Subject: Folding camera drone for next season

Hello,

We make radio-controlled toys and their remotes. Families ask us for a folding camera quadcopter with brushless motors that travels in a day bag. We plan 100,000 a year. Folded, with its battery in, it must drop into our carry case, 145 x 125 x 70 mm inside.

It should weigh 150 g ready to fly, and must stay under 250 g, where registration starts in several of our markets. We will print these ratings on the box: 3.7 V, 20 W in hover, 15 minutes of flight. It charges from a 5 V, 500 mA port by micro-USB, and must refuse to charge below 0 or above 45 °C. Owners carry spare batteries, so a battery has to change by hand, without tools, and go in one way only.

The camera sends HD pictures to a phone by Wi-Fi and tilts from level to straight down on command. When the drone stands on a flat floor, at least 6 mm must stay free under the camera at any tilt. Our remote works at 2.4 GHz; we want 100 m of range.

Beginners will fly it into furniture. A knock should not cost a blade, a worn blade must be replaceable at home, and a blocked motor must switch off within half a second. Reckon with 8 N upward on any one foot, and 8 N at any motor pushing an opened arm further open. Opened arms must stay open in flight. It is for dry weather only.

The drone without its remote should leave our factory at 24 dollars or less.

We have a moulding hall with a toolroom, spraying and printing, a circuit-board line and assembly benches. Our regular suppliers cover machining, sheet metal, die casting, extrusion, springs, fasteners, rubber, motors, cells and camera modules.

Regards,
Product manager, flying toys

**Design reasoning**

**What 15 minutes at 20 W asks of the rotors**

Flight time and power settle the rotors, and the rotors settle nearly everything else. I start from an all-up mass of about 170 g, since I doubt that 150 g can be reached with enough battery. Each rotor then lifts 0.17 x 9.81 / 4 = 0.42 N in hover.

With a 118 mm rotor I estimate 3.8 mN m at 7,700 rpm. A 1503 outrunner of 4,300 rpm per volt gives 2.2 mN m per ampere, so it draws 3.8 / 2.2 + 0.2 = 1.9 A. It needs 7,700 / 4,300 + 1.9 x 0.27 ohm = 2.3 V. Four motors take 17.5 W, which leaves about 2.5 W for radio, video, lamps and servo. A 76 mm rotor would make a much smaller drone, but the power to push air down rises as 118 / 76, and at the same efficiency the motors alone would take 27 W. So it is 118 mm, driven directly.

At 3.3 A a motor reaches about 10,400 rpm and 0.73 N, 1.8 times the weight in all. That falls as the cell runs down, which I accept for a family drone.

**Getting those rotors into a 125 mm wide case**

The motors stand 175 mm apart across the front and 154 mm lengthwise, so the discs clear each other by 35 mm. Fixed arms cannot enter the case. Each arm therefore turns about a vertical hinge, 76 mm from its rotor, through 112 degrees: front arms backward, rear arms forward.

At one level the folded arms would cross. To lie side by side, one pair would have to move out by half a motor pod and half an arm, 9.1 + 4.5 = 13.6 mm a side, and the folded width would be about 138 mm. I put them at two levels instead. The front arms' undersides lie at 34 mm above the floor and the rear ones at 12 mm. The rear blade screws top out at 33.5 mm, just below the front arms. With the blades laid back along the arms, the package is about 111 mm wide.

The blades fold too. Each turns on a 2.2 mm shoulder screw, 5.2 mm from the rotor axis. Spin throws it out, and a knock swings it back. The blades are PA6, because a stiff, brittle blade would chip. Diagonal rotors turn the same way, so there are two hands of blade, four of each.

**Holding an arm open**

Each arm is a 9 x 12 mm ABS channel, open downward and closed by a screwed cover that also forms the leg or foot. The opening lets a plain two-plate mould form it, and the three motor leads drop straight in. They leave through a hollow journal on the hinge axis, so no wire is pinched by folding.

8 N under a front leg, 84 mm from the hinge, is 670 N mm. The two journals sit about 10.5 mm apart and carry 64 N each. At the neck, 9 mm out, the channel sees about 11 MPa, against some 40 MPa at which ABS yields. Plastic on plastic is enough for a hinge moved by hand; metal bushes would add cost for nothing.

Pushing an open arm further is worse. The rear stop reaches only 9 mm along the arm, so 8 N at 76 mm puts at least 68 N on it. Hence a shoulder about 2.8 mm thick, tied to the hinge seat by a floor, and flanks of 2.7 mm at the arm's neck. I estimate 30 MPa at the worst spot.

A 0.25 mm stainless leaf rides in notches on the arm's root. The notches lie 6 degrees past the stops, so the leaf keeps pressing the arm against its stop and takes up the play. Folding takes about 0.05 N m; the motor's reaction is 8.4 mN m at most.

**Three shells round a battery**

The pack lies flat in the middle and slides out at the tail, with the flight board above it and the video module below. A middle frame carries the board, the camera and the front arms; the hull carries the rear arms; the canopy covers the top. Over the tunnel only a 1.2 mm deck joins the frame's two sides, so an arch on top of it ties the rear hinges' upper bearings together.

The cell is 25 x 62 x 10 mm, 1,600 mAh and 32 g. At 15 C it gives 24 A; the draw peaks at four motors of 4 A plus 0.6 A. A moulded latch holds the pack, two foam pads push it out when the latch lifts, and an off-centre rib keeps it from going in upside down. The charger sits in the pack, behind a wall from the cell and between vents, so spares charge on their own. It reads the cell's thermistor.

At 100,000 a year all shells are injection moulded in ABS, mostly with 1.0 to 1.2 mm walls. Formed sheet could make the canopy's skin but not its screw bosses. Slides are kept to where a feature faces sideways: the canopy's side gills, the frame's lamp collars and the tops of the camera cheeks. The rear foot cover is symmetrical, so one tool serves both sides.

**The camera**

A three-axis gimbal would steady the picture, but it needs three drives, and the price does not allow that. One tilt axis remains. A servo on that axis, even in place of a cheek, would start 14 mm out and add its own 15 mm, while the nose is only about 25 mm wide to a side there. So the 2 g servo lies above the deck and drives the camera one to one through module 0.5 teeth, 18 mm between axes. Even 6 g held 11 mm off the axis needs only 0.65 mN m; the servo gives 8 continuously. Two moulded cheeks hold the trunnions, and a peg in an arc stops the camera 5 degrees past each end.

The tilt axis is 21.7 mm above the floor and the camera's lower front corner swings at 14.6 mm, which leaves 7.1 mm.

**Cables, assembly, service**

Motor leads end in keyed plugs on the flight board. The camera's flex leaves through the seam of its case, so it is not threaded, and lies in folds that feed the tilt.

Each arm is built with its motor first. The camera, servo, board and front arms go on the frame; the rear arms and video module go in the hull. The hull lies beside the frame while the camera is plugged in. Then hull, plugs, canopy, blades and battery follow. With the battery out, a driver reaches the canopy's four screws from below. A blade comes off with one screw.

**Against the brief**

- Carry case: met, 127 x 111 x 59 mm with blades laid back, in 145 x 125 x 70 mm.
- 150 g: missed. Motors 31, pack 41, boards 11, camera and drive 8, shells and arms 65, blades 7, wires and screws 7 make 170 g. Taking 20 g out of the cell would cost 1 Ah. Question to the buyer, to be answered before the shells and arms are released for tooling: may it weigh 170 g, still 80 g below registration? If not, motors, cell, shells and arms must all become lighter together, since a lighter drone hovers on less power, and the 8 N loads must be worked out again: 20 g off the shells and arms alone would take the estimated 30 MPa to 30 x 65 / 45 = 43 MPa, past yield. The model still has the 170 g design, with none of these parts lightened.
- Under 250 g: met, at 170 g.
- 3.7 V: met, one cell.
- 20 W: 5.4 A x 3.7 V = 20 W, with no margin; to be tested.
- 15 minutes: 5.4 A x 0.25 h = 1.35 Ah, 84% of a new cell, in still air; to be tested.
- Charging: met for the port, micro-USB at 0.4 A of its 0.5 A. It takes over four hours, the price of a small port. The charger is set for 2 to 44 °C, only 2 °C inside the lower limit and 1 °C inside the upper one, so the errors of thermistor and charger must be added up before release, and the range narrowed at either end where they exceed that.
- Battery change: met, by hand and one way only.
- HD by Wi-Fi: met by the bought modules. 100 m of range: to be tested.
- Tilt: met, 0 to 90 degrees. There is no roll or yaw correction, so pictures will sway in wind.
- 6 mm under the camera: 7.1 mm as drawn, but not shown with hinge play. The journals' 0.2 mm could let a front foot rise 0.2 / 10.5 x 84 = 1.6 mm, which leaves 5.5 mm. Whether the leaves hold the arms against that under the drone's weight has to be worked out before the legs are tooled; if not, legs and feet must become longer.
- Knocks: blades swing back; survival to be tested. Blade change at home: met, with a 1.3 mm hexagon key.
- Blocked motor: set to switch off after 0.3 s; to be tested.
- 8 N on a foot: 11 MPa in a front arm's neck and an estimated 24 MPa at the worst spot round its hinge; at the rear the tunnel wall may move about 0.35 mm against 0.3 mm of play and touch the pack's case, not the cell. To be tested.
- 8 N at a motor: about 30 MPa estimated; to be tested.
- Arms stay open: 0.05 N m against 0.0084; to be tested in flight.
- Dry weather: met; vents and motors are unsealed.
- 24 dollars: not costed; bought parts, moulding and assembly have to be priced before any tool is ordered. Single-axis tilt, one cell, plain plastic hinges, few slides and the shared foot cover serve it.

design.py (build123d, millimetres) builds the pieces and their assembly, and ends with product, the parts list, where each made piece names the folder of its shop programs. Its other words: bodies: what moves as one, the first standing still; joins: how the copies of a body hold; joints: a tree, each at 0 in the pose drawn; after: joints that move first; holds_by: the pair that keeps a setting, or hand, or load; lifted: off the floor for this move; flexible: thin and springy; stops: copies that meet at the end of a range; couples: gears, screws, belts and cables; cables: drawn only; order: each copy with the way it comes from, and how far; show: about six seconds of the product at work; comes_out: pulls right out; limbs: a latch, tab or flap that bends as part of its piece; yearly: how many are made in a year; spec: the ratings, loads, sizes and flows of such a product; drives: what moves each axis; tools: tool points with their payload; balances: it walks, flies, swims or balances. Part 1 of 3:

FILE: design.py
"""Folding brushless camera quadcopter. The nose points to -y; the drone's left is +x."""
import functools
import math

from build123d import *


# ---------------------------------------------------------------- moulding
WALL = 1.2
DRAFT = 1.0
RIB_DRAFT = 0.6
BOSS, PILOT, CLEAR = 3.8, 1.35, 1.9  # for 1.7 mm screws
SMALL_BOSS, SMALL_PILOT, SMALL_CLEAR = 3.0, 1.1, 1.6  # for 1.4 mm screws
WELL, WELL_BORE, SPIGOT = 6.1, 3.8, 0.8  # a screw's well, and how deep the boss sits in its top

# ---------------------------------------------------------------- axes
FRONT_HINGE = (23.5, -36, 34)  # z: the arm's underside
REAR_HINGE = (22, 36, 12)
SWEEP = 32.5  # of each arm from square
ARM = 76  # hinge to rotor
FOLD = 112
TILT_AXIS = (0, -53, 21.7)
TILT = 90
# corner: (side, end, sense of rotation, angle of the hub, fold of its two blades)
CORNERS = {"front left": (1, -1, -1, -130, (10, -17)), "front right": (-1, -1, 1, 154, (80, 119)),
           "rear left": (1, 1, 1, -175, (-116, -41)), "rear right": (-1, 1, -1, 100, (56, -72))}

# ---------------------------------------------------------------- arms
ARM_HALF, ARM_DEEP, ARM_BEVEL = 4.5, 12, 1.5
NECK_WALL, ROOT_WALL, ARM_WALL, COVER = 2.7, 1.8, 1.3, 1.0  # the flanks are thickest at the stops and at the pod
SEAT, NECK_LOW, NECK_TOP = 3.0, 3.1, 11.4  # above the arm's underside
NECK_END, RAMP_START = (14, 20), 63.5
FRONT_KNEE, REAR_KNEE = (9, 14), (20, 24)
BARREL, JOURNAL, JOURNAL_LONG, LOWER_JOURNAL, LOWER_LONG = 9.4, 5.4, 2.4, 5, 2
WIRE_BORE, JOURNAL_BORE = 4.8, 3.2  # in the barrel, and in the journal above it
CAP_T, CAP_RING, CAP_LOBE, CAP_SCREW = 2.2, 7.5, 5.9, (4.5, 11.2)  # a front arm's upper bearing; its screws stand inboard of the hinge and to either side
STUB, STUB_LONG, STUB_FLOOR, FLANGE = 3.2, 1.2, 1, 4.8  # a flanged screw seats on a stub under the rear journal and keeps the arm on the hull
LEAD_IN = 0.35  # on the journals and in their bores
PLAY = 0.2  # on the diameter of moulded running fits
NOTCH, NOTCH_DEEP, NOTCH_LEAD = 3, 0.6, 6  # the notches lie past the stops, so the spring rides on their edge and holds the arm against the stop
HEEL = 8.4  # the cover's round end; the cover stays clear of the stops, and its chamfer pushes the spring aside as the arm goes in
OPEN_STOP, FOLDED_STOP = 2.4, 1.4  # walls
POD, POD_HIGH, POD_FLOOR = 18.2, 8, (3.8, 5)
POD_WALL = 1.7  # under the floor
COVER_SCREWS, COVER_CUP = (28, 59), 2.4
LEG_TURN, LEG_OUT, LEG_LONG = -25.5, 12.2, 34
LEG_TOP, LEG_TIP = (6.8, 9.6), (4.8, 6)
LEG_WALL, TENON, TENON_SLOT = 1.05, 8, 3.6  # the arm's tenon in the hollow leg
LEG_SEAM = (0.3, 0.45)  # the groove round the top of the leg: deep, high
FOOT, FOOT_TAPER = 6, 3.5
# detent spring, 24 N/mm: at the stops it is bent 0.6, or 0.4 with all play taken up (0.2 at the worst sizes), between them 0.7; 0.05 N m folds the arm
LEAF_AT, LEAF_T, LEAF_HIGH, LEAF_HALF, LEAF_Z, LEAF_PLAY = 5.4, 0.25, 6, 8.2, 5.2, 0.12
LEAF_BUMP, LEAF_ANGLE, LEAF_RADIUS = 1.5, 40, 1

# ---------------------------------------------------------------- motors and blades
BELL, BELL_LOW, BELL_TOP = 17.4, 3.3, 10.8  # heights above the mounting face
MOTOR_BASE, MOTOR_PCD, STATOR, STATOR_TUBE, MOTOR_SHAFT = 15, 9, 14.4, 5.4, 1.5  # 1503, 3 x M1.6 on 9 mm
MOTOR_BEARING, MOTOR_BEARING_Z = (4, 2), (0.8, 6.4)  # 681X, 1.5 x 4 x 2
PIVOT, POST, POST_TOP = 5.2, 3.8, 11.6
POST_FOOT, POST_RELIEF = 8.8, 0.8
EYE, EYE_HIGH, EYE_BORE, EYE_RECESS = 5.6, 4.4, 2.4, 0.6
SHOULDER, SHOULDER_LONG, PIVOT_HEAD, PIVOT_THREAD = 2.2, 4, (3.6, 0.9), (1.6, 2.6)
PIVOT_KEY = (1.3, 0.8)  # hexagon socket: across flats, deep
PIVOT_BLANK, PIVOT_RUNOUT = 1.37, 0.4  # the neck above the rolled thread
BLADE_EDGE = 0.5
BLADE_SWING = (137.3, 125.9)  # back and forward, until a blade meets its partner's eye
# from the pivot, leading edge, trailing edge, height, pitch angle, thickness
BLADE = [(1.6, 1.8, -1.8, 1.9, 20, 1.8), (4.5, 4.2, -2.8, 1.9, 22, 1.5), (9, 6.4, -4.6, 1.8, 22, 1.3), (15, 7, -6.3, 1.7, 20, 1.2),
         (23, 6, -7.2, 1.5, 18, 1.1), (32, 4.6, -7.3, 1.1, 16, 1), (41, 3.5, -6.3, 0.5, 14, 0.9), (49, 2.5, -4.2, -0.1, 12, 0.85), (54, 1.7, -2, -0.6, 11, 0.8)]

# ---------------------------------------------------------------- body outlines, left half from nose to tail
BELLY, WAIST_SEAM, DECK, NOSE_SEAM = 10.5, 24.3, 34, 46.3
SKIRT_Y, TAIL = -17.4, 47.5
SEAM = [(-100, 42.3), (-48, NOSE_SEAM), (SKIRT_Y - 0.2, NOSE_SEAM), (SKIRT_Y + 0.3, WAIST_SEAM), (80, WAIST_SEAM)]  # the canopy's lower edge: y, z
SIDE_DRAFT = 1.5
NOSE = [(0, -70), (7, -69.3), (14, -66.4), (20, -60.9), (24.6, -53.5), (27.6, -45), (28.6, -36), (27.3, -28), (24.4, -22), (21.9, -17.8)]
FLANK_X, FLANK_Y, FLANK_LEAN, WAIST_X = 21.3, 4.5, 0.5, 19.9  # the slanting crease behind the gills
HIPS = [(WAIST_X, 20), (21.6, 40), (18, TAIL)]
BAND = [(0, -68.4), (7, -67.8), (13, -65.8), (20, -60.6), (24.6, -53.5), (27.6, -45), (28.6, -36), (27.3, -28), (24.6, -21), (22.5, -14)]
BAND_SET_BACK = 0.5
# y, crown z, then x and z of the hood's edge, the valley, the crest of fender or hump, the shoulder and the skirt
ROOF = [(-73, 45.9, 5.8, 45.7, 7.5, 45.2, 13, 45.5, 23, 45, 32, 40),
        (-65.5, 49, 8.1, 48.7, 9.7, 47.3, 15, 48.8, 24, 47.7, 32, 42),
        (-57, 52.4, 11.2, 51.7, 12.8, 50.3, 18.5, 52.3, 25, 50.4, 32, 43.5),
        (-48, 55.2, 14, 53.8, 15.6, 52.5, 20.7, 54.4, 26, 52, 32, 44),
        (-38, 56.7, 16, 55.1, 17.4, 54.3, 21.5, 56.2, 26.3, 53.6, 32, 44),
        (-25, 56.9, 16.3, 55.8, 17.7, 55.5, 21, 57, 25.3, 54.4, 31, 44),
        (-12, 55.5, 15.3, 54.7, 16.6, 54.4, 18.8, 54.3, 21.3, 51, 24.5, 41),
        (3, 53.3, 13.8, 52.4, 15, 52, 17, 51.1, 19.3, 47.5, 22, 39),
        (17, 51.7, 12, 51, 13.2, 50.8, 16.2, 50.4, 19.1, 47, 21.5, 39),
        (29, 51.2, 9.3, 50.7, 10.5, 51.1, 15, 52.9, 19.4, 49, 22.2, 40),
        (39, 51, 7.2, 50.5, 8.5, 50.9, 14, 54, 19.7, 49.7, 23, 41),
        (44, 50, 7, 49.5, 8.3, 49.8, 13.8, 52.2, 19.6, 48, 23, 40),
        (51, 45.5, 7, 45.1, 8.3, 45.1, 13.8, 45.8, 19.6, 42, 23, 36)]
SCOOP = [(-52, 7.4, 57.6), (-43, 7.8, 58.4), (-34, 8.3, 58.6), (-25, 8.8, 57.7), (-16, 9.2, 54.4)]  # y, half width, z of its edges
SCOOP_FACE = ((-49.6, 54.2), (-44.2, 59.4))
GILLS, GILL_PITCH, GILL_WIDE, GILL_Y = 5, 3.1, 1.7, (-48.2, -45.2)
SIDE_GILLS = [[(-8.9, 36.5), (-7.4, 36.5), (-2.9, 26.2), (-4.4, 26.2)], [(-14.6, 35.5), (-13.1, 35.5), (-10.6, 29.5), (-12.1, 29.5)]]
BROW = [(0, -67), (8, -66.2), (12.5, -63.6), (17, -59.4), (21.3, -54.6), (25.3, -49.8), (30, -46.5)]  # foot of the hood's step and of the eyes
LEDGE_Z, LEDGE_RISE = 45.9, 0.27  # the rim at the tip of the nose, and its slope
FAIRING = [(19.5, 11), (23.5, 21), (27.3, 30.5), (28.6, 36), (26.8, 40.8), (21, 43.4)]  # over the rear hinge
FAIRING_TOP = [(18.9, 13), (19.2, 21), (19.8, 29), (20.2, 35), (19.8, 39), (18.7, 41.5)]
FAIRING_Z = (28.3, 34.5)
HULL_RIM = [(14.5, -42.6), (18.8, -38.5), (20.9, -27), (22.4, -17), (21.9, FLANK_Y), (20.5, FLANK_Y + 2), (20.5, 20), (22.2, 40.2), (18.4, TAIL + 0.5)]
HULL_SOLE = [(11, -40.5), (14.3, -37.5), (14.8, -27), (15.2, -15), (20.2, 6), (19, 8), (19, 20), (19.4, 39), (16, 45.5)]  # underside
CHINE = 18.5
LUG = [(19, 17), (22.5, 22), (25.5, 29), (27.6, 35.8), (26.4, 40.6), (19.8, 43.3)]  # under the rear hinge
LUG_POCKET = [(19.5, 25.5), (21.8, 25.5), (24.3, 32.2), (18.3, 32.2)]
STOP_REACH, STOP_BACK, STOP_SLOPE = 9, 7.4, (6, 7)  # the lug's shoulder behind a rear arm, its open stop: along and across the arm, where its top starts to fall, and its height at the end

# ---------------------------------------------------------------- camera
LENS_X, LENS_Z, CAMERA_WIDE, CAMERA_HIGH = 4.8, -1.4, 18, 16.4  # from the tilt axis
CAMERA_ROUND, CAMERA_BOW = (3.2, 6.5), 0.9  # a shield: upper and lower corners, and the arch of top and bottom
FACE_Y, BEZEL_BACK, CASE_WALL = -11.3, -9, 1.1
LENS_HOLE, LENS_FLARE, LENS_RING = 4.2, 6, 11
SPOT, SPOT_D, SPOT_BACK = (-8.4, 0.3), 7.2, -5.6  # the small round eye beside the lens
CHEEK_X, CHEEK_D, CHEEK_WIDE, CHEEK_NECK, CHEEK_SCREW = 14, 18, 6, 11, 3
TRUNNION, TRUNNION_BORE, TRUNNION_END = 5, 2.6, 16.2
KEY_D, KEY_FLATS, KEY_LONG, WHEEL_HUB = 5.4, 4.6, 4.5, 8.6  # the tilt wheel's seat
MODULE, TEETH, BACKLASH, GEAR_X = 0.5, 36, 0.1, (-7.4, -5)  # both wheels
STOP_PEG, STOP_RADIUS, STOP_ANGLE, OVERTRAVEL = 1.6, 5.1, -50, 5  # the wheel's peg in the cheek's arc stops the camera just past each end
FLEX_WIDE, FLEX_SLOT, FLEX_ANGLE, FLEX_SILL = 5, (6, 1), 20, 28  # the camera's flex lies in the seam of its case and in a notch of the hull's rim
SERVO_AT = (-2, TILT_AXIS[1], TILT_AXIS[2] + MODULE * TEETH)
SERVO_X, SERVO_Y, SERVO_T = 15, (-4.1, 11.7), 8.2  # 2 g servo
SERVO_LUG, SERVO_LUG_X, SERVO_HOLE = (4.4, 4, 1), 3.5, 2.3  # a flat lug at each end: size, place, and its hole from the case
SERVO_SHAFT, SERVO_FLATS, SERVO_TIP = 3.6, 2.8, -4.9
CASE_PINS = [(5.1, LENS_Z - 3.6), (-5, LENS_Z + 6.2), (-5, LENS_Z - 6.2)]  # y, z
LAMP_AT, LAMP_TURN = (20.6, -58.8, 41.7), -43
LAMP_SEAT, LAMP_HOLE, LAMP_COLLAR = -1.9, 3.1, 7.4  # for a 3 mm LED; the collar is a flat cone that a slide can leave

# ---------------------------------------------------------------- inside
BUTTON_Y, BUTTON_D, BUTTON_TOP = -8.5, 9.6, 55.4
BUTTON_SEAT, BUTTON_PLAY, BUTTON_LEAD_IN, BUTTON_GRIP = 51.8, 0.4, 0.5, 2.5  # it is pressed onto the plunger as deep as the grip
BOARD_PROP = (2, BUTTON_Y)  # carries the board under the switch
SWITCH_HIGH, SWITCH_BODY, SWITCH_TRAVEL, PLUNGER = 9.5, 3.5, 0.25, 3.5
BOARD_Z, BOARD_T, BOARD_HALF, BOARD_Y, BOARD_RADIUS = 39, 1, 16, (-34.2, 34.2), 1.5
BOARD_SCREWS = [(12.7, -31), (12.7, 31)]  # left half
SOCKETS = {"front left": (11.3, -24.5), "front right": (-11.3, -24.5), "rear left": (11.3, 24.5), "rear right": (-11.3, 24.5),
           "servo": (3.6, -24.5), "lamps": (-3.6, -24.5), "video": (0, -19.5)}
ANTENNA, VIDEO_ANTENNA_Y = (-2.8, 31.6), 41.5
BAROMETER, BAROMETER_FOAM = (-2.9, 9.6), (5, 4.4, 3)  # the foam keeps draughts and light off it
SOCKET_PITCH, MOTOR_PITCH, SOCKET_HIGH, PLUG_TOP = 1.5, 2, 3.7, 4.6
CAP_Z = FRONT_HINGE[2] + NECK_TOP + 0.1
CANOPY_SCREWS = [(13, -37.7, CAP_Z + CAP_T), (10, 41, 42)]  # x, y, top of the well; the hinge caps lean on the front wells
# ribs that brace the front hinge's posts, and the strut between the two sides: from, to, height above the deck's underside
HINGE_RIBS = [((14.5, -39.9), (17.6, -44.9), 11), ((20, -47.2), (25.6, -47.2), 11), ((14.9, -35.9), (17.6, -30.3), 4), ((15.5, -37.2), (20.3, -36.4), 2.8)]
STRUT_Y, STRUT_TOP, STRUT_T = -35.9, 46.5, 1.6
PORTAL_Y, PORTAL_HALF, PORTAL_TOP = (34.5, 36.7), 19, 45.5  # an arch over the tunnel ties the two rear bearings together
GUSSETS = [(17, 3, 4), (21.5, 3.2, 8), (26, 3.2, 9), (29.5, 3.2, 9)]  # between tunnel wall and shelf: y, foot, height
HULL_SCREWS = [(9.3, -32, 27), (16.5, 21.5, 16.8)]
PACK_HALF, PACK_Y, PACK_Z, PACK_WALL, PACK_PLAY = 14, (-28, 49.8), (20, 33.6), 1, 0.3
PACK_LEAD_IN, SILL_LEAD_IN, LEAD_SLOPE = 1, 0.6, 30  # chamfers on the pack's nose and on the bay's sill
PACK_KEY = (11, 1.2, 1.2)  # a rib under one side lets the pack in one way only: x, wide, high
GRIP_HALF, GRIP_LONG, GRIP_WALL, GRIP_LIP = 12.8, 7, 1.4, 1.1
GUIDE_PLAY, GUIDE_Y, GUIDE_Z = 0.1, (-21, -16), 27.8  # the nose guides take the pack before the blades do, and flare behind
PACK_OVERTRAVEL = 0.6  # from latched to the hard stop
BUMPER, BUMPER_X, BUMPER_SQUEEZE = (5.5, 3, 5.5), 8.6, 1  # two foam pads keep the pack against the barb with 5 N, and push it out from under the lifted latch
CELL_LEADS, CHARGE_LAMP = (2.6, -19.8), (-5.3, -23.1)  # the lamp shows through the innermost vent
CELL, CELL_Y, CELL_PAD = (25, 62, 10), 17.1, (20, 50, 0.5)  # 102560 with its protection board
CHARGER_Y, CHARGER_HALF, CHARGER_Z, CHARGER_RADIUS = (-26.7, -16.3), 12.6, 27.4, 0.5
CHARGER_CHIP = (-8.7, -22.1)
BULKHEAD_Y, BULKHEAD_GAP, VENT = (-15.5, -14.4), 4, (1.1, 5, 2.1)  # a wall keeps the charger's heat from the cell, and slots let it out: wide, long, pitch
CONTACT_X, CONTACT_Z, HEADER_Y, HEADER_HALF, RECEPTACLE_BACK = 2, 30.4, (-33.6, PACK_Y[0] - PACK_OVERTRAVEL - 0.1), 4.5, -21.5
CONTACT, CONTACT_FUNNEL = (0.8, 4.9, 2.6), 0.6  # a blade's thickness, length and height; with its point, the funnel takes up 0.85
LATCH_HALF, LATCH_T, LATCH_ROOT, LATCH_TIP = 5.5, 1.5, PORTAL_Y[1] + 0.3, 55.5
LATCH_BARB, LATCH_LIFT = 1.2, 5.5  # catches 0.8 deep, lets go at 4 N on the tip, and lifts until the canopy stops it
VIDEO_Y, VIDEO_SIZE, VIDEO_Z, VIDEO_SCREWS = -8, (21, 30), 15.3, [(8, -12.5), (-8, 12.5)]
VIDEO_INLET, CAMERA_INLET = (-5.3, -11.3), (2.6, -12.5)  # sockets on the video module
FLOW_Y, FLOW_BLOCK = 17, 8.5
TUNNEL, TUNNEL_FRONT = PACK_HALF + PACK_PLAY, -10
FLOOR = DECK + WALL
MOTOR_OHMS, MOTOR_LIMIT, VOLTS = 0.2, 4, 3.7  # between two phases; amperes at which a controller cuts each pulse short
SUB = Mode.SUBTRACT


# ================================================================ drawing aids
def tan(degrees):
    return math.tan(math.radians(degrees))


def turned(point, degrees):
    c, s = math.cos(math.radians(degrees)), math.sin(math.radians(degrees))
    return (point[0] * c - point[1] * s, point[0] * s + point[1] * c)


def both(half):
    """A whole outline, anticlockwise, from its left half."""
    return [(-x, y) for x, y in reversed(half) if x] + list(half)


def inset(points, by):
    """An anticlockwise outline moved inward."""
    out = []
    for before, here, after in zip(points[-1:] + points[:-1], points, points[1:] + points[:1]):
        a, b = (Vector(here) - Vector(before)).normalized(), (Vector(after) - Vector(here)).normalized()
        reach = by / (1 + a.dot(b))
        out.append((here[0] - (a.Y + b.Y) * reach, here[1] + (a.X + b.X) * reach))
    return out


def ring(points, z, curve=(0, 0)):
    """A closed outline at height z; the points of the range curve lie on one spline."""
    spots = [Vector(x, y, z(y) if callable(z) else z) for x, y in points]
    first, last = curve
    rest = spots[last:] + spots[:first + 1]
    edges = [Edge.make_spline(spots[first:last + 1])] if last else []
    return Wire(edges + [Edge.make_line(a, b) for a, b in zip(rest, rest[1:])])


def peg(x, y, z0, z1, d, draft=RIB_DRAFT):
    """A round boss or hole, d across at z0, that narrows toward z1."""
    high, foot = abs(z1 - z0), Plane((x, y, z0), z_dir=(0, 0, z1 - z0))
    return Solid.make_cone(d / 2, d / 2 - high * tan(draft), high, foot) if draft else Solid.make_cylinder(d / 2, high, foot)


def lead_in(x, y, z, d, way):
    """The chamfer at the mouth z of a bore that runs up (1) or down (-1)."""
    return peg(x, y, z - 0.1 * way, z + (LEAD_IN + 0.2) * way, d + 2 * LEAD_IN + 0.2, 45)


def rib(corners, z0, z1, draft=RIB_DRAFT):
    """A rib or pocket with that outline at z0, which narrows toward z1."""
    return Solid.make_loft([ring(corners, z0), ring(inset(corners, abs(z1 - z0) * tan(draft)), z1)], ruled=True)


def bar(x0, x1, y0, y1, z0, z1, draft=RIB_DRAFT):
    (x0, x1), (y0, y1) = sorted((x0, x1)), sorted((y0, y1))
    return rib([(x0, y0), (x1, y0), (x1, y1), (x0, y1)], z0, z1, draft)


def web(a, b, z0, z1, thick=WALL):
    """A straight rib from a to b."""
    way = Vector(b) - Vector(a)
    return bar(0, way.length, -thick / 2, thick / 2, z1, z0, -RIB_DRAFT).moved(Location((*a, 0), (0, 0, math.degrees(math.atan2(way.Y, way.X)))))


def along_x(profile, x0, x1):
    """A side view (y, z) drawn from x0 to x1."""
    return Solid.extrude(Face(Wire.make_polygon([(x0, y, z) for y, z in profile])), (x1 - x0, 0, 0))


def along_y(profile, half):
    return Solid.extrude(Face(Wire.make_polygon([(x, -half, z) for x, z in profile])), (0, 2 * half, 0))


def pair(*solids):
    """Features of the left side, with their mirror images."""
    return [*solids, *(s.mirror(Plane.YZ) for s in solids)]


def even(rows, count):
    """Rows at even steps of their first column, on curves that never overshoot the given ones."""
    rates = [[(v - u) / (b[0] - a[0]) for u, v in zip(a, b)] for a, b in zip(rows, rows[1:])]
    slopes = [rates[0], *([2 * p * q / (p + q) if p * q > 0 else 0 for p, q in zip(a, b)] for a, b in zip(rates, rates[1:])), rates[-1]]
    out = []
    for i in range(count):
        s = rows[0][0] + (rows[-1][0] - rows[0][0]) * i / (count - 1)
        k = max(j for j in range(len(rows) - 1) if rows[j][0] <= s)
        h = rows[k + 1][0] - rows[k][0]
        t = (s - rows[k][0]) / h
        out.append([(1 + 2 * t) * (1 - t) ** 2 * a + t * (1 - t) ** 2 * h * p + t * t * (3 - 2 * t) * b + t * t * (t - 1) * h * q
                    for a, b, p, q in zip(rows[k], rows[k + 1], slopes[k], slopes[k + 1])])
    return out


def hinge_place(side, end):
    """An arm's origin: x runs from the hinge to the rotor."""
    x, y, z = FRONT_HINGE if end < 0 else REAR_HINGE
    return Location((side * x, y, z), (0, 0, 90 - side * (90 - end * SWEEP)))


# ================================================================ hinge features of the shells, left side
def sector(end, walls, z0, z1, start, draft):
    """What the arm sweeps between its open and its folded stop."""
    edges = (NECK_LOW + COVER, COVER if end < 0 else NECK_LOW + COVER)  # the heights at which its flanks meet the two stops
    opened, folded = (ARM_HALF - z * tan(DRAFT) - (z - z0) * tan(RIB_DRAFT) + 0.02 + wall for z, wall in zip(edges, walls))
    corners = [(start, -opened), (24, -opened), turned((40, 0), FOLD / 2), turned((24, folded), FOLD), turned((start, folded), FOLD)]
    swept = rib(corners, z0, z1, draft)
    return (swept if end < 0 else swept.mirror(Plane.XZ)).moved(hinge_place(1, end))


def stop_walls(end, z0):
    x, y, z = FRONT_HINGE if end < 0 else REAR_HINGE
    return sector(end, (OPEN_STOP if end < 0 else FOLDED_STOP, FOLDED_STOP), z0, 13, 3.2, RIB_DRAFT).cut(peg(x, y, z + SEAT, z + 14, BARREL + 2.2, -RIB_DRAFT))


def arm_pocket(end):
    x, y, z = FRONT_HINGE if end < 0 else REAR_HINGE
    room = peg(x, y, z + SEAT, z + 14, BARREL + 0.5, -RIB_DRAFT)
    if end > 0:
        return [room, sector(end, (0, 0), SEAT, 14, 0, -RIB_DRAFT)]
    return [room, sector(end, (0, 0), -0.5, 14, 0, -RIB_DRAFT).cut(peg(x, y, z - 1, z + SEAT, 2 * FRONT_KNEE[0] - 1))]


def hinge_seat(hinge, floor):
    """The boss that the arm stands on, and the posts that hold the detent spring."""
    x, y, z = hinge
    back, top = x - LEAF_AT - LEAF_T, z + NECK_TOP - 0.1
    parts = [peg(x, y, floor, z + SEAT, LOWER_JOURNAL + 2.8)]
    for s in (1, -1):
        end = y + s * (LEAF_HALF + 1.3)
        parts += [bar(back - 1.1, back, y + s * (LEAF_HALF - 1.1), end, top, floor, -RIB_DRAFT),
                  bar(back - 1.1, back + 1.8, y + s * (LEAF_HALF + LEAF_PLAY), end, top, floor, -RIB_DRAFT),
                  bar(back + LEAF_T + 0.1, back + LEAF_T + 1.1, y + s * (LEAF_HALF - 3.5), y + s * (LEAF_HALF - 2.5), z + LEAF_Z + 2.5, floor, -RIB_DRAFT),
                  bar(back - 0.6, back + 1.6, y + s * (LEAF_HALF - 3), end - s * 0.5, z + LEAF_Z, floor, -RIB_DRAFT)]
    return parts


def cap_screws():
    """In the hinge cap's own x and y."""
    return [(-CAP_SCREW[0], s * CAP_SCREW[1]) for s in (1, -1)]


def cap_outline(by=0.0):
    with BuildSketch() as outline:
        with BuildLine():
            Polyline((0, 0), *cap_screws(), close=True)
        make_face()
        offset(amount=CAP_LOBE / 2 + by)
        Circle(CAP_RING / 2 + by)
    return outline.sketch.face()


@functools.cache
def make_hinge_cap():
    """A closed ring round the front arm's journal, spigoted and screwed on two posts of the frame."""
    with BuildPart() as cap:
        extrude(cap_outline(), amount=CAP_T, dir=(0, 0, 1))
        add([peg(0, 0, 0, CAP_T, JOURNAL + PLAY, 0), lead_in(0, 0, 0, JOURNAL + PLAY, 1)], mode=SUB)
        for x, y in cap_screws():
            add([peg(x, y, 0, CAP_T, CLEAR, 0), peg(x, y, 0, SPIGOT, BOSS + 0.1, 0), peg(x, y, -0.1, 0.3, BOSS + 0.7, 45)], mode=SUB)
    return cap.part


def well_holes(x, y, mouth, top):
    """Bore for the head, hole for the shank and recess for the boss."""
    return [peg(x, y, mouth - 0.1, top - SPIGOT - WALL, WELL_BORE), peg(x, y, top - 3, top, CLEAR, 0), peg(x, y, top - SPIGOT, top + 0.1, BOSS + 0.15, -DRAFT)]


# ================================================================ canopy
def under_seam(lift=0.0):
    return along_x([(y, z + lift) for y, z in SEAM] + [(SEAM[-1][0], -20), (SEAM[0][0], -20)], -60, 60)


def canopy_sides(wall):
    rings = []
    for z in (WAIST_SEAM - 3, 61):
        y = FLANK_Y - (z - WAIST_SEAM) * FLANK_LEAN
        outline = both(NOSE + [(FLANK_X, y), (WAIST_X, y + 2)] + HIPS)
        rings.append(ring(inset(outline, wall + (z - NOSE_SEAM) * tan(SIDE_DRAFT)), z, (5, 5 + 2 * len(NOSE) - 2)))
    return Solid.make_loft(rings, ruled=True)


def canopy_roof(wall):
    rows, sections = even(ROOF, 32), []
    for k, (y, crown, *spots) in enumerate(rows):
        a, b = rows[max(k - 1, 0)], rows[min(k + 1, len(rows) - 1)]
        drop = wall * math.hypot(1, (b[7] - a[7]) / (b[0] - a[0]))
        hood, valley, crest, shoulder, skirt = zip(spots[::2], spots[1::2])
        half = [(hood[0] - 0.6 * wall, hood[1] - drop - 0.3 * max(hood[1] - valley[1], 0) * wall), (valley[0], valley[1] - 1.1 * drop),
                (crest[0], crest[1] - 1.1 * drop), (shoulder[0] - 0.65 * wall, shoulder[1] - 0.9 * drop), (skirt[0] - wall, skirt[1] - 0.6 * drop), (skirt[0] + 8, 15)]
        left, right = ([Vector(s * x, y, z) for x, z in half] for s in (1, -1))
        edges = [Edge.make_spline([right[0], Vector(0, y, crown - drop), left[0]]), Edge.make_line(left[-1], right[-1])]
        for p in (left, right):
            edges += [Edge.make_line(p[0], p[1]), Edge.make_spline(p[1:5], parameters=[0, 1, 2.1, 3.7]), Edge.make_line(p[4], p[5])]
        sections.append(Wire(edges))
    return Solid.make_loft(sections)


def canopy_scoop(wall):
    sections = []
    for y, half, z in SCOOP:
        half, z = half - 0.8 * wall, z - 1.1 * wall
        spots = [(half, y, z), (half + (z - 49) * tan(25), y, 49), (-half - (z - 49) * tan(25), y, 49), (-half, y, z)]
        sections.append(Wire([Edge.make_three_point_arc(spots[3], (0, y, z + 0.7), spots[0]), *(Edge.make_line(a, b) for a, b in zip(spots, spots[1:]))]))
    (y0, z0), (y1, z1) = ((y + 1.5 * wall, z) for y, z in SCOOP_FACE)
    return Solid.make_loft(sections).cut(along_x([(2 * y0 - y1, 2 * z0 - z1), (2 * y1 - y0, 2 * z1 - z0), (-60, 70)], -20, 20))


def canopy_brow(wall):
    """What is taken away above the rim: it leaves the hood's step and the two eyes."""
    rings = []
    for up in (0, 11):
        line = inset(both(BROW), wall + 0.3 * up)[1:-1]
        outline = [(-33, -46 + wall + 0.3 * up), *line, (33, -46 + wall + 0.3 * up), (33, -75), (-33, -75)]
        rings.append(ring(outline, lambda y: LEDGE_Z + LEDGE_RISE * (y - NOSE[0][1]) + up - 1.3 * wall, (0, len(line) + 1)))
    return Solid.make_loft(rings, ruled=True)


def fairing_outline(points, by):
    return inset([(14, points[0][1]), *points, (14, points[-1][1])], by)


def canopy_fairing(wall):
    levels = [(FAIRING, WAIST_SEAM - 3, -0.1), (FAIRING, FAIRING_Z[0] - 0.4 * wall, 0.1), (FAIRING_TOP, FAIRING_Z[1] - 0.8 * wall, 0)]
    return Solid.make_loft([ring(fairing_outline(p, by + wall), z, (1, len(p))) for p, z, by in levels], ruled=True)


@functools.cache
def canopy_body(wall=0.0):
    """The canopy's outer body; with a wall, the room inside it."""
    with BuildPart() as body:
        add(canopy_sides(wall))
        add(canopy_roof(wall), mode=Mode.INTERSECT)
        add(canopy_brow(wall), mode=SUB)
        add([canopy_scoop(wall), *pair(canopy_fairing(wall))])
    return body.part.solid()


def side_gills():
    return [along_x(slit, WAIST_X - 2, 60) for slit in SIDE_GILLS]


def tail_notches():
    stop = DECK + LATCH_T + (TAIL + 0.3 - LATCH_ROOT) * tan(LATCH_LIFT)
    return [bar(-TUNNEL - 0.2, TUNNEL + 0.2, TAIL - 4, TAIL + 4, WAIST_SEAM - 4, DECK), bar(-LATCH_HALF - 0.4, LATCH_HALF + 0.4, TAIL - 4, TAIL + 4, DECK - 1, stop)]


@functools.cache
def make_canopy():
    bosses = [peg(x, y, top - SPIGOT, 62, BOSS, -RIB_DRAFT).cut(peg(x, y, top - SPIGOT, 62, PILOT + 0.05)) for x, y, top in CANOPY_SCREWS]
    inside = [*pair(*bosses), peg(0, BUTTON_Y, BUTTON_SEAT, 62, BUTTON_D + 2.6, -DRAFT)]
    with BuildPart() as canopy:
        add(canopy_body())
        add(under_seam().cut(*inside), mode=SUB)
        add(canopy_body(WALL).cut(*inside), mode=SUB)
        with BuildSketch(Plane.XY.offset(51)):
            with Locations((0, sum(GILL_Y) / 2)), GridLocations(GILL_PITCH, 0, GILLS, 1):
                RectangleRounded(GILL_WIDE, GILL_Y[1] - GILL_Y[0], 0.5)
        extrude(amount=10, mode=SUB)
        add([peg(0, BUTTON_Y, BUTTON_SEAT - 1, 60, BUTTON_D + 0.4, -RIB_DRAFT), peg(0, BUTTON_Y, BUTTON_SEAT - 0.1, BUTTON_SEAT + BUTTON_LEAD_IN + 0.2, BUTTON_D + 0.6 + 2 * BUTTON_LEAD_IN, 45),
             *pair(*side_gills()), *tail_notches()], mode=SUB)
    return canopy.part


@functools.cache
def make_power_button():
    """A push-on cap; the switch's plunger ends at z = 0."""
    foot = BOARD_Z + BOARD_T + SWITCH_HIGH
    top, flange = BUTTON_TOP - foot, BUTTON_SEAT - BUTTON_PLAY - foot
    grip, stem = PLUNGER / 2 - 0.025, PLUNGER / 2 + 0.85
    with BuildPart() as button:
        with BuildSketch(Plane.XZ):
            Polygon((0, top - 1.3), (grip - 0.4, top - 1.3), (grip - 0.35, 0), (grip, 0), (grip, 0.3 - BUTTON_GRIP), (grip + 0.3, -BUTTON_GRIP), (stem, -BUTTON_GRIP),
                    (stem + 0.08, top - 1.3), (BUTTON_D / 2 - 1.2, top - 1.3), (BUTTON_D / 2 - 1.1, flange - WALL), (BUTTON_D / 2 + 1.2, flange - WALL),
                    (BUTTON_D / 2 + 1.2, flange), (BUTTON_D / 2 + 0.05, flange), (BUTTON_D / 2, top - 0.3), (BUTTON_D / 2 - 0.4, top), (3.2, top), (2.9, top - 0.3),
                    (2.3, top - 0.3), (2, top), (0, top), align=None)
        revolve(axis=Axis.Z)
    return button.part


# ================================================================ frame: nose band, deck and battery tunnel
def band_body(by, z0, z1, draft):
    outline = both(BAND + [(20, -8)])
    return Solid.make_loft([ring(inset(outline, by + lean), z, (1, len(outline) - 2)) for z, lean in ((z0, 0), (z1, (z1 - z0) * tan(draft)))], ruled=True)


def lamp_place():
    """On the band's outer face, z along the light."""
    return Location(LAMP_AT, (0, 0, LAMP_TURN)) * Location((0, 0, 0), (0, 90, 0))


def cheek_screws():
    return [(s * (CHEEK_X + CHEEK_SCREW), TILT_AXIS[1]) for s in (1, -1)]


def servo_screws():
    """In the servo's own x and y."""
    return [(SERVO_LUG_X, y + s * SERVO_HOLE) for y, s in zip(SERVO_Y, (-1, 1))]


def nose_guide():
    """Hangs under the deck: the pack's side guide, its hard stop and the seat of its foam pad."""
    side, seat, stop = PACK_HALF + GUIDE_PLAY, PACK_Y[0] + BUMPER_SQUEEZE - BUMPER[1], PACK_Y[0] - PACK_OVERTRAVEL
    inner, (straight, flared) = HEADER_HALF + 0.9, GUIDE_Y
    return rib([(inner, seat - WALL), (side + WALL, seat - WALL), (side + WALL, straight), (side + WALL + 0.7, flared), (side + 0.7, flared), (side, straight), (side, stop),
                (side - 2.2, stop), (side - 2.2, seat), (inner, seat)], DECK + 0.1, GUIDE_Z)


@functools.cache
def make_frame():
    (sx, sy, sz), (hx, hy, hz), (fx, fy, _) = SERVO_AT, REAR_HINGE, FRONT_HINGE
    posts, lugs = [(fx + x, fy + y) for x, y in cap_screws()], [(sx + x, sy + y) for x, y in servo_screws()]
    with BuildPart() as frame:
        # nose tray with its bead, ribs and arm pockets
        add([band_body(BAND_SET_BACK, DECK + 0.5, NOSE_SEAM + 1, DRAFT), band_body(0, DECK, DECK + 1, 0)])
        add(pair(*(peg(x, y, DECK + 0.5, NOSE_SEAM, 1.5) for x, y in inset(both(BAND), 0.85)[len(BAND):len(BAND) + 2])))
        add(band_body(BAND_SET_BACK + WALL + 0.15, FLOOR, NOSE_SEAM + 2, -RIB_DRAFT).cut(*pair(stop_walls(-1, 0))), mode=SUB)
        add(under_seam() & bar(-40, 40, -80, SKIRT_Y + 0.1, 30, 50, 0), mode=Mode.INTERSECT)
        add(pair(Solid.extrude(cap_outline(0.15).moved(Pos(fx, fy, CAP_Z)), (0, 0, 3))), mode=SUB)
        add(pair(*(peg(x, y, CAP_Z + SPIGOT, FLOOR - 0.1, BOSS, -RIB_DRAFT) for x, y in posts)))
        add(pair(*arm_pocket(-1)), mode=SUB)
        # deck, tunnel walls and the ears that carry the rear arms
        outer = TUNNEL + WALL
        barb = PACK_Y[1] + 0.02
        tongue = [(LATCH_ROOT - 0.5, DECK), (barb, DECK), (barb, DECK - LATCH_BARB), (barb + 0.8, DECK - LATCH_BARB), (LATCH_TIP, DECK + 0.45), (LATCH_TIP, DECK + LATCH_T), (LATCH_ROOT - 0.5, DECK + LATCH_T)]
        add([bar(-outer, outer, SKIRT_Y - 2, TAIL - 1.4, DECK, FLOOR, 0), along_x(tongue, -LATCH_HALF, LATCH_HALF)])
        wall = along_y([(TUNNEL, DECK), (TUNNEL + 0.15, WAIST_SEAM), (outer + 0.15, WAIST_SEAM), (outer, DECK)], 60)
        wall &= along_x([(TUNNEL_FRONT, DECK), (TUNNEL_FRONT + 3, WAIST_SEAM), (TAIL - 3, WAIST_SEAM), (TAIL - 1.4, DECK)], 0, 30)
        shelf = Solid.extrude(Face(ring(fairing_outline(FAIRING, WALL + 0.15), WAIST_SEAM, (1, len(FAIRING)))), (0, 0, WALL))
        ear = [peg(hx, hy, hz + NECK_TOP + 0.1, hz + NECK_TOP + JOURNAL_LONG, JOURNAL + 4, 0), bar(TUNNEL + 0.6, hx - 2, hy - 3, hy + 3, hz + NECK_TOP + 0.1, WAIST_SEAM + 0.5, 0)]
        foot = WAIST_SEAM + WALL - 0.1
        gussets = [bar(outer - 0.3, outer + wide, y - 0.6, y + 0.6, foot, FLOOR) & along_y([(TUNNEL, foot), (outer + wide + 1, foot), (outer - 0.3, foot + high), (TUNNEL, foot + high)], 60) for y, wide, high in GUSSETS]
        portal = bar(-PORTAL_HALF, PORTAL_HALF, *PORTAL_Y, foot, PORTAL_TOP).cut(bar(0.3 - outer, outer - 0.3, 0, TAIL, 0, FLOOR - 0.1, 0))
        wx, wy, wz = CANOPY_SCREWS[1]  # behind the arch, the canopy's wells brace the walls' tails
        stay = bar(wx + WELL_BORE / 2 + 0.5, PORTAL_HALF, wy - 1.2, wy + 0.3, foot, wz - 0.5).cut(bar(0, outer - 0.3, 0, TAIL, 0, FLOOR - 0.1, 0))
        add([*pair(wall, shelf, *ear, *gussets, stay, web((wx, PORTAL_Y[1] - 0.5), (wx, wy - WELL_BORE / 2 - 0.5), FLOOR - 0.1, wz - 0.5)), portal])
        # bosses, wells, seats and cradles
        lamp_pad = bar(LAMP_SEAT, -0.7, -2.6, 2.6, LAMP_AT[2] + 2.8, FLOOR - 0.1, -RIB_DRAFT).moved(Location((*LAMP_AT[:2], 0), (0, 0, LAMP_TURN)))
        strut = CANOPY_SCREWS[0][0] - WELL_BORE / 2
        add([*pair(*(web(a, b, FLOOR - 0.1, DECK + high) for a, b, high in HINGE_RIBS)), web((-strut, STRUT_Y), (strut, STRUT_Y), FLOOR - 0.1, STRUT_TOP, STRUT_T)])
        add(pair(*hinge_seat(FRONT_HINGE, FLOOR - 0.1), lamp_pad, peg(0, 0, -0.8, 0.6, LAMP_COLLAR, 49).moved(lamp_place()),
                 *(peg(x, y, FLOOR - 0.1, top, WELL) for x, y, top in CANOPY_SCREWS), *(peg(x, y, BOARD_Z, FLOOR - 0.1, BOSS, -DRAFT) for x, y in BOARD_SCREWS),
                 *(peg(x, y, top - SPIGOT, above, BOSS, -RIB_DRAFT) for (x, y, top), above in zip(HULL_SCREWS, (DECK + 0.1, WAIST_SEAM + 0.1))),
                 nose_guide(),
                 *(bar(CHEEK_X + 1, CHEEK_X + 5, sy + s * (CHEEK_NECK / 2 + 0.1), sy + s * (CHEEK_NECK / 2 + 1.1), DECK + 0.1, DECK - 1) for s in (1, -1))))
        add([bar(-HEADER_HALF, HEADER_HALF, HEADER_Y[0] - 1.4, HEADER_Y[0] - 0.15, DECK + 0.1, CONTACT_Z - 2), peg(*BOARD_PROP, BOARD_Z, FLOOR - 0.1, 1.8, -DRAFT),
             bar(sx + SERVO_X - 2.5, sx + SERVO_X - 1.5, sy + SERVO_Y[0] - 0.5, sy + SERVO_Y[1] + 0.5, FLOOR - 0.1, sz - SERVO_T / 2),
             *(bar(sx + SERVO_X - 3.5, sx + SERVO_X - 0.5, sy + y + s * 0.05, sy + y + s * 1.2, FLOOR - 0.1, sz - 1.5) for y, s in zip(SERVO_Y, (-1, 1))),
             *(peg(x, y, sz - SERVO_LUG[2] / 2, FLOOR - 0.1, SMALL_BOSS, -DRAFT) for x, y in lugs)])
        # holes and windows
        add(pair(peg(*FRONT_HINGE[:2], DECK + SEAT - LOWER_LONG - 0.1, DECK + SEAT + 0.1, LOWER_JOURNAL + PLAY, -RIB_DRAFT), lead_in(*FRONT_HINGE[:2], DECK + SEAT, LOWER_JOURNAL + PLAY, -1),
                 peg(hx, hy, hz + NECK_TOP, DECK - 5, JOURNAL + PLAY, 0), lead_in(hx, hy, hz + NECK_TOP + 0.1, JOURNAL + PLAY, 1),
                 bar(LATCH_HALF, LATCH_HALF + 1.2, LATCH_ROOT, TAIL, DECK - 0.5, FLOOR + 0.5, 0),
                 *(hole for x, y, top in CANOPY_SCREWS for hole in well_holes(x, y, DECK, top)), *(peg(x, y, DECK + 0.6, BOARD_Z, PILOT, 0) for x, y in BOARD_SCREWS),
                 *(peg(x, y, top - SPIGOT, top + 5, PILOT + 0.05) for x, y, top in HULL_SCREWS), *(peg(x, y, CAP_Z + SPIGOT, CAP_Z - 6, PILOT + 0.05) for x, y in posts)), mode=SUB)
        add([*(peg(x, y, FLOOR - 0.2, sz, SMALL_PILOT, 0) for x, y in lugs),
             bar(GEAR_X[0] - 0.7, GEAR_X[1] + 0.5, sy - 9, sy + 9, DECK - 0.5, FLOOR + 0.5, 0),  # for the pinion
             bar(-HEADER_HALF - 0.1, HEADER_HALF + 0.1, HEADER_Y[0] - 0.15, HEADER_Y[1] + CONTACT[1] + 0.3, DECK - 0.5, FLOOR + 0.5, 0),  # locates the battery contacts
             bar(-9, -1.4, -41, -36.9, DECK - 0.5, FLOOR + 0.5, 0),  # passes the video plug
             *(peg(x, y, DECK - 0.5, FLOOR + 0.5, CLEAR, 0) for x, y in cheek_screws()), *pair(peg(0, 0, LAMP_SEAT - 0.5, 2, LAMP_HOLE, 0).moved(lamp_place()))], mode=SUB)
    return frame.part


# ================================================================ hull
def hull_body(wall=0.0):
    levels = [(HULL_SOLE, BELLY + wall, 0.6 * wall), (HULL_RIM, CHINE + 0.3 * wall, wall + 0.15), (HULL_RIM, DECK + 2 * wall, wall - 0.2)]
    return Solid.make_loft([ring(inset(both(p), by), z) for p, z, by in levels], ruled=True)


def hull_top(drop=0.0):
    return along_x([(-80, DECK - drop), (SKIRT_Y + 0.05 - drop, DECK - drop), (SKIRT_Y + 0.25 - drop, WAIST_SEAM - drop), (80, WAIST_SEAM - drop), (80, 60), (-80, 60)], -60, 60)


def bay_mouth():
    return bar(-TUNNEL, TUNNEL, TAIL - 4, TAIL + 4, PACK_Z[0], WAIST_SEAM + 2, -DRAFT)


def mouth_cuts():
    """The sill's lead-in, the way for the pack's key, and the notch for the camera's flex."""
    (x, wide, high), lip, sill = PACK_KEY, TAIL + 0.5, PACK_Z[0]
    start = lip - SILL_LEAD_IN / tan(LEAD_SLOPE)
    slope = along_x([(start, sill), (lip + 1, sill - SILL_LEAD_IN - tan(LEAD_SLOPE)), (lip + 1, sill + 1), (start, sill + 1)], -TUNNEL, TUNNEL)
    return [slope, bar(x - wide / 2 - 0.6, x + wide / 2 + 0.6, TAIL - 3, lip + 1, sill - high - 0.8, sill + 1, -DRAFT),
            bar(LENS_X - FLEX_SLOT[0] / 2 - 0.5, LENS_X + FLEX_SLOT[0] / 2 + 0.5, HULL_RIM[0][1] - 1, HULL_RIM[0][1] + 2, FLEX_SILL, DECK + 1, -DRAFT)]


def lug_pockets():
    return pair(rib(LUG_POCKET, BELLY - 0.1, REAR_HINGE[2] + SEAT - WALL, DRAFT))


def stop_slope():
    """What lies above the falling top of the rear arm's open stop."""
    (start, low), top = STOP_SLOPE, WAIST_SEAM - REAR_HINGE[2]
    return along_y([(start, top), (STOP_REACH, low), (STOP_REACH + 2, low), (STOP_REACH + 2, top)], STOP_BACK + 2).moved(hinge_place(1, 1))


def rear_stop():
    """A shoulder along the arm's flank, tied to the hinge's seat by a floor under the arm."""
    outline = [(0, 0), (STOP_REACH - ARM_HALF + 1, 0), (STOP_REACH, ARM_HALF - 1), (STOP_REACH, STOP_BACK), (0, STOP_BACK)]
    return rib(outline, WAIST_SEAM - REAR_HINGE[2], SEAT - OPEN_STOP, DRAFT).moved(hinge_place(1, 1)).cut(stop_slope())


def hull_sockets():
    x, y, z = REAR_HINGE
    floor = z + SEAT - LOWER_LONG
    return pair(peg(x, y, z + SEAT + 0.1, floor, LOWER_JOURNAL + PLAY + 0.05), lead_in(x, y, z + SEAT, LOWER_JOURNAL + PLAY, -1), peg(x, y, floor, floor - STUB_FLOOR, STUB + 0.3, 0))


def flange_recesses():
    x, y, z = REAR_HINGE
    return pair(peg(x, y, BELLY - 0.1, z + SEAT - LOWER_LONG - STUB_FLOOR, FLANGE + 0.6))


@functools.cache
def make_hull():
    floor = BELLY + WALL
    lug = Solid.make_loft([ring(fairing_outline(LUG, by), z, (1, len(LUG))) for z, by in ((BELLY, 0.9), (REAR_HINGE[2] + SEAT - 0.6, -0.2), (WAIST_SEAM + 1, -0.4))], ruled=True)
    with BuildPart() as hull:
        add([hull_body(), *pair(lug, rear_stop())])
        add(hull_body(WALL).cut(*pair(stop_walls(1, -1))), mode=SUB)
        add([hull_top(), bay_mouth(), *pair(*arm_pocket(1)), *lug_pockets()], mode=SUB)
        rail = bar(PACK_HALF - 1.1, PACK_HALF - 0.1, PACK_Y[0] + 2, TAIL, PACK_Z[0], floor - 0.5, -RIB_DRAFT) & hull_body(WALL / 2)
        guides = [bar(x, 22, y, y + 1, z, floor - 0.5, -RIB_DRAFT) & hull_body(WALL / 2) for y in (-24, -13) for x, z in ((TUNNEL + 0.1, WAIST_SEAM - 1), (PACK_HALF - 0.6, PACK_Z[0] - 0.2))]
        seat = [part & hull_body(WALL / 2) if k else part for k, part in enumerate(hinge_seat(REAR_HINGE, floor - 0.1))]
        add(pair(rail, *guides, *seat, *(peg(x, y, floor - 0.5, top, WELL + 0.15) for x, y, top in HULL_SCREWS)))
        add([*(peg(x, VIDEO_Y + y, VIDEO_Z, floor - 0.1, SMALL_BOSS, -DRAFT) for x, y in VIDEO_SCREWS), *(peg(-x, VIDEO_Y + y, VIDEO_Z, floor - 0.1, 1.6, -DRAFT) for x, y in VIDEO_SCREWS),
             bar(-FLOW_BLOCK / 2 - 1.1, FLOW_BLOCK / 2 + 1.1, FLOW_Y - FLOW_BLOCK / 2 - 1.1, FLOW_Y + FLOW_BLOCK / 2 + 1.1, floor - 0.1, floor + 2.8)])
        add([*hull_sockets(), *flange_recesses(), *mouth_cuts(), *pair(*(hole for x, y, top in HULL_SCREWS for hole in well_holes(x, y, BELLY, top)))], mode=SUB)
        add([*(peg(x, VIDEO_Y + y, floor - 0.3, VIDEO_Z, SMALL_PILOT, 0) for x, y in VIDEO_SCREWS), peg(0, FLOW_Y, floor + 0.1, BELLY - 0.1, 5, -20),
             bar(-FLOW_BLOCK / 2 - 0.1, FLOW_BLOCK / 2 + 0.1, FLOW_Y - FLOW_BLOCK / 2 - 0.1, FLOW_Y + FLOW_BLOCK / 2 + 0.1, floor, floor + 3, -DRAFT)], mode=SUB)
        add(pair(*(peg(x, y, BELLY - 0.1, CHINE, WELL_BORE, 0) for x, y, _ in CANOPY_SCREWS)), mode=SUB)  # with the battery out, a driver reaches the canopy's screws
        with BuildSketch(Plane.XY.offset(BELLY - 0.5)):  # cooling slots
            with Locations((0, VIDEO_Y)), GridLocations(3, 0, 7, 1):
                SlotOverall(19, 1.4, rotation=90)
            with Locations((0, 31)), GridLocations(3, 0, 7, 1):
                SlotOverall(12, 1.4, rotation=90)
        extrude(amount=WALL + 1, mode=SUB)
    return hull.part


# ================================================================ arms
def underside(knee, z, start=-20, end=ARM + 30):
    """The side view of the arm's underside, raised by z."""
    return [(start, NECK_LOW + z), (knee[0], NECK_LOW + z), (knee[1], z), (end, z)]


def below_arm(knee, z):
    return along_y(underside(knee, z) + [(ARM + 30, -60), (-20, -60)], 40)


def beam(end, neck=0.0, root=0.0, tip=0.0):
    """The arm's outer body; with the walls at neck, root and tip, its channel."""
    sections, blend = [], [(NECK_END[1] + 5, ARM_DEEP, root, root)] * (neck > root)
    for x, top, wall, roof in ((0, NECK_TOP, neck, root), (NECK_END[0], NECK_TOP, neck, root), (NECK_END[1], ARM_DEEP, neck, root), *blend,
                               (RAMP_START - tip / 2, ARM_DEEP, tip, tip), (ARM - POD / 2 - 0.3 - tip / 2, POD_HIGH, neck, tip), (end, POD_HIGH, neck, tip)):
        w, bevel, z = ARM_HALF - wall, ARM_BEVEL - 0.55 * roof, top - roof
        half = [(w, 0), (w - (z - bevel) * tan(DRAFT), z - bevel), (w - bevel - 0.2, z)]
        sections.append(Wire.make_polygon([(x, y, z) for y, z in half] + [(x, -y, z) for y, z in reversed(half)]))
    return Solid.make_loft(sections, ruled=True)


def leg_place():
    return Location((ARM, 0, 0), (0, 0, LEG_TURN))


def arm_room(leg):
    """All that the core of the arm's mould forms."""
    room = [beam(ARM - 5.6, NECK_WALL, ROOT_WALL, ARM_WALL), peg(0, 0, 0, NECK_TOP - ROOT_WALL - 0.1, WIRE_BORE), peg(0, 0, SEAT, NECK_TOP + JOURNAL_LONG, JOURNAL_BORE + 0.2),
            peg(ARM, 0, 0, POD_FLOOR[0], POD - 2 * POD_WALL, DRAFT)]
    return room + [tenon_slot()] * leg


def tenon_slot():
    return bar(POD / 2 - 4, LEG_OUT - 2.6, -TENON_SLOT / 2, TENON_SLOT / 2, -TENON - 1, POD_FLOOR[0]).moved(leg_place())

def tenon():
    """Reaches down into the hollow leg and takes its side loads."""
    return leg_body(LEG_WALL + PLAY / 2, POD_FLOOR[0] + 0.1).split(Plane.XY.offset(-TENON), Keep.TOP).cut(tenon_slot())


def detents():
    """Where the notches lie on the barrel, for open and folded."""
    return (180 + SWEEP + NOTCH_LEAD, 180 + SWEEP - FOLD - NOTCH_LEAD)


def arm(knee, leg):
    """An arm that folds anticlockwise."""
    with BuildPart() as piece:
        add([beam(ARM - 6), peg(0, 0, 0, NECK_TOP, BARREL + 0.15), peg(0, 0, NECK_TOP - 0.1, NECK_TOP + JOURNAL_LONG, JOURNAL, 0), peg(ARM, 0, 0, POD_HIGH, POD, DRAFT)])
        chamfer(piece.edges().group_by(Axis.Z)[-1], LEAD_IN)
        if leg:
            lug = rib([(6, -LEG_TOP[1] / 2), (LEG_OUT - 1, -LEG_TOP[1] / 2), (LEG_OUT, 1 - LEG_TOP[1] / 2), (LEG_OUT, LEG_TOP[1] / 2 - 1), (LEG_OUT - 1, LEG_TOP[1] / 2), (6, LEG_TOP[1] / 2)], 0, POD_HIGH - 0.6, DRAFT)
            add(lug.cut(along_y([(LEG_OUT + 0.5, 2.6), (LEG_OUT + 0.5, 9), (POD / 2 - 1.1, 9)], 10)).moved(leg_place()))
        add([*arm_room(leg), below_arm(knee, COVER), peg(ARM, 0, POD_FLOOR[1], POD_HIGH + 1, POD - 2.4, -DRAFT)], mode=SUB)
        if leg:
            add(tenon())
        add([peg(x, 0, COVER_CUP, ARM_DEEP - 0.6, SMALL_BOSS, -RIB_DRAFT) for x in COVER_SCREWS])
        add([bar(x - 0.5, x + 0.5, -ARM_HALF, -1, COVER_CUP, ARM_DEEP, -RIB_DRAFT) & beam(ARM - 6, 0.6, 0.6, 0.6) for x in COVER_SCREWS])  # ties each boss to one wall; the leads pass along the other
        add([*(peg(x, 0, COVER_CUP, COVER_CUP + 6, SMALL_PILOT, 0) for x in COVER_SCREWS),
             *(peg(*turned((BARREL / 2 - NOTCH_DEEP + NOTCH / 2, 0), a), 0, NECK_TOP + 0.1, NOTCH - 0.15, -RIB_DRAFT) for a in detents())], mode=SUB)
        with BuildSketch(Plane.XY.offset(POD_FLOOR[0] - 0.5)):
            with Locations((ARM, 0)):
                Circle(2)
                with PolarLocations(MOTOR_PCD / 2, 3):
                    Circle(0.9)
        extrude(amount=2.5, mode=SUB)
    return piece.part


def leg_body(wall=0.0, top=COVER):
    """The leg up to that height; with a wall, its hollow."""
    sections, tip = [], 0.8 - LEG_LONG
    for z in (top, tip + wall):
        down = (COVER - z) / (COVER - tip)
        deep, wide = (a + (b - a) * down for a, b in zip(LEG_TOP, LEG_TIP))
        with BuildSketch(Plane.XY.offset(z)) as section:
            with Locations((LEG_OUT + 0.05 - 0.5 * down - deep / 2, 0)):
                RectangleRounded(deep - 2 * wall, wide - 2 * wall, 1.5 - wall)
        sections.append(section.sketch.face().outer_wire())
    return Solid.make_loft(sections, ruled=True).moved(leg_place())


def cover_room(leg):
    """The hollows of the journal and of the leg or foot; at the rear the journal takes the pivot screw."""
    if leg:
        return [peg(0, 0, NECK_LOW + 3, NECK_LOW - 0.8, 2.6), leg_body(LEG_WALL, COVER + 1)]
    return [peg(0, 0, NECK_LOW + 3, NECK_LOW - LOWER_LONG - STUB_LONG, PILOT + 0.05, 0.5), peg(ARM, 0, COVER + 1, 1.6 - REAR_HINGE[2], FOOT - 2.1, FOOT_TAPER)]


def arm_cover(knee, leg):
    with BuildPart() as piece:
        add(along_y(underside(knee, 0, 0, ARM) + underside(knee, COVER, 0, ARM)[::-1], HEEL / 2 + 0.1))
        add([peg(0, 0, NECK_LOW + COVER / 2, NECK_LOW + COVER, HEEL, 0), peg(0, 0, NECK_LOW + COVER / 2, NECK_LOW, HEEL, 40), peg(ARM, 0, 0, COVER, POD, 0), peg(0, 0, NECK_LOW + 0.1, NECK_LOW - LOWER_LONG, LOWER_JOURNAL, 0),
             peg(0, 0, NECK_LOW + 0.5, NECK_LOW + COVER + 1.5, WIRE_BORE - PLAY), *(peg(x, 0, 0.5, COVER_CUP, 5.2, 3) for x in COVER_SCREWS)])
        with BuildSketch(Plane.XY.offset(COVER)):  # lip in the pod
            with Locations((ARM, 0)):
                Circle(POD / 2 - POD_WALL - 0.15)
                Circle(POD / 2 - POD_WALL - 1.05, mode=SUB)
            if leg:
                with Locations(leg_place() * Pos(POD / 2, 0)):
                    Rectangle(8, LEG_TOP[1], mode=SUB)
        extrude(amount=0.9)
        if leg:
            add([leg_body(top=COVER - LEG_SEAM[1]), leg_body(LEG_SEAM[0])])
            extrude(piece.faces().sort_by(Axis.Z)[0], amount=0.8, taper=25)
        else:
            add(peg(ARM, 0, 0.1, -REAR_HINGE[2], FOOT, FOOT_TAPER))
            fillet(piece.edges().group_by(Axis.Z)[0], 0.6)
        chamfer([e for e in piece.edges() if abs(e.center().Z - NECK_LOW + LOWER_LONG) < 0.01 and abs(e.center().X) < 3], LEAD_IN)
        if not leg:
            end = NECK_LOW - LOWER_LONG - STUB_LONG
            add([peg(0, 0, NECK_LOW - 1, end + 0.3, STUB, 0), peg(0, 0, end + 0.3, end, STUB, 40)])
        add([*cover_room(leg), *(hole for x in COVER_SCREWS for hole in (peg(x, 0, -0.1, COVER_CUP - COVER, 3.1, 0), peg(x, 0, 0, 3, SMALL_CLEAR, 0)))], mode=SUB)
    return piece.part


@functools.cache
def make_front_arm_left():
    return arm(FRONT_KNEE, True)


@functools.cache
def make_front_arm_right():
    return mirror(make_front_arm_left(), about=Plane.XZ)


@functools.cache
def make_rear_arm_right():
    return arm(REAR_KNEE, False)


@functools.cache
def make_rear_arm_left():
    return mirror(make_rear_arm_right(), about=Plane.XZ)


@functools.cache
def make_leg_cover_left():
    return arm_cover(FRONT_KNEE, True)


@functools.cache
def make_leg_cover_right():
    return mirror(make_leg_cover_left(), about=Plane.XZ)


@functools.cache
def make_foot_cover():
    return arm_cover(REAR_KNEE, False)


def leaf_runs():
    """Lengths of the spring's straight end and of its bump's flank."""
    r, a = LEAF_RADIUS + LEAF_T / 2, math.radians(LEAF_ANGLE)
    flank = (LEAF_BUMP - 2 * r * (1 - math.cos(a))) / math.sin(a)
    return LEAF_HALF - 2 * r * math.sin(a) - flank * math.cos(a), flank


@functools.cache
def make_detent_spring():
    """A strip along x, its back on z = 0, with a bump toward +z."""
    end, r = leaf_runs()[0], LEAF_RADIUS + LEAF_T / 2
    foot = LEAF_HALF - end - r * tan(LEAF_ANGLE / 2)
    with BuildPart() as leaf:
        with BuildSketch(Plane.XZ):
            with BuildLine():
                FilletPolyline((-LEAF_HALF, LEAF_T / 2), (-foot, LEAF_T / 2), (0, LEAF_T / 2 + foot * tan(LEAF_ANGLE)), (foot, LEAF_T / 2), (LEAF_HALF, LEAF_T / 2), radius=r)
            trace(line_width=LEAF_T)
        extrude(amount=LEAF_HIGH / 2, both=True)
    return leaf.part
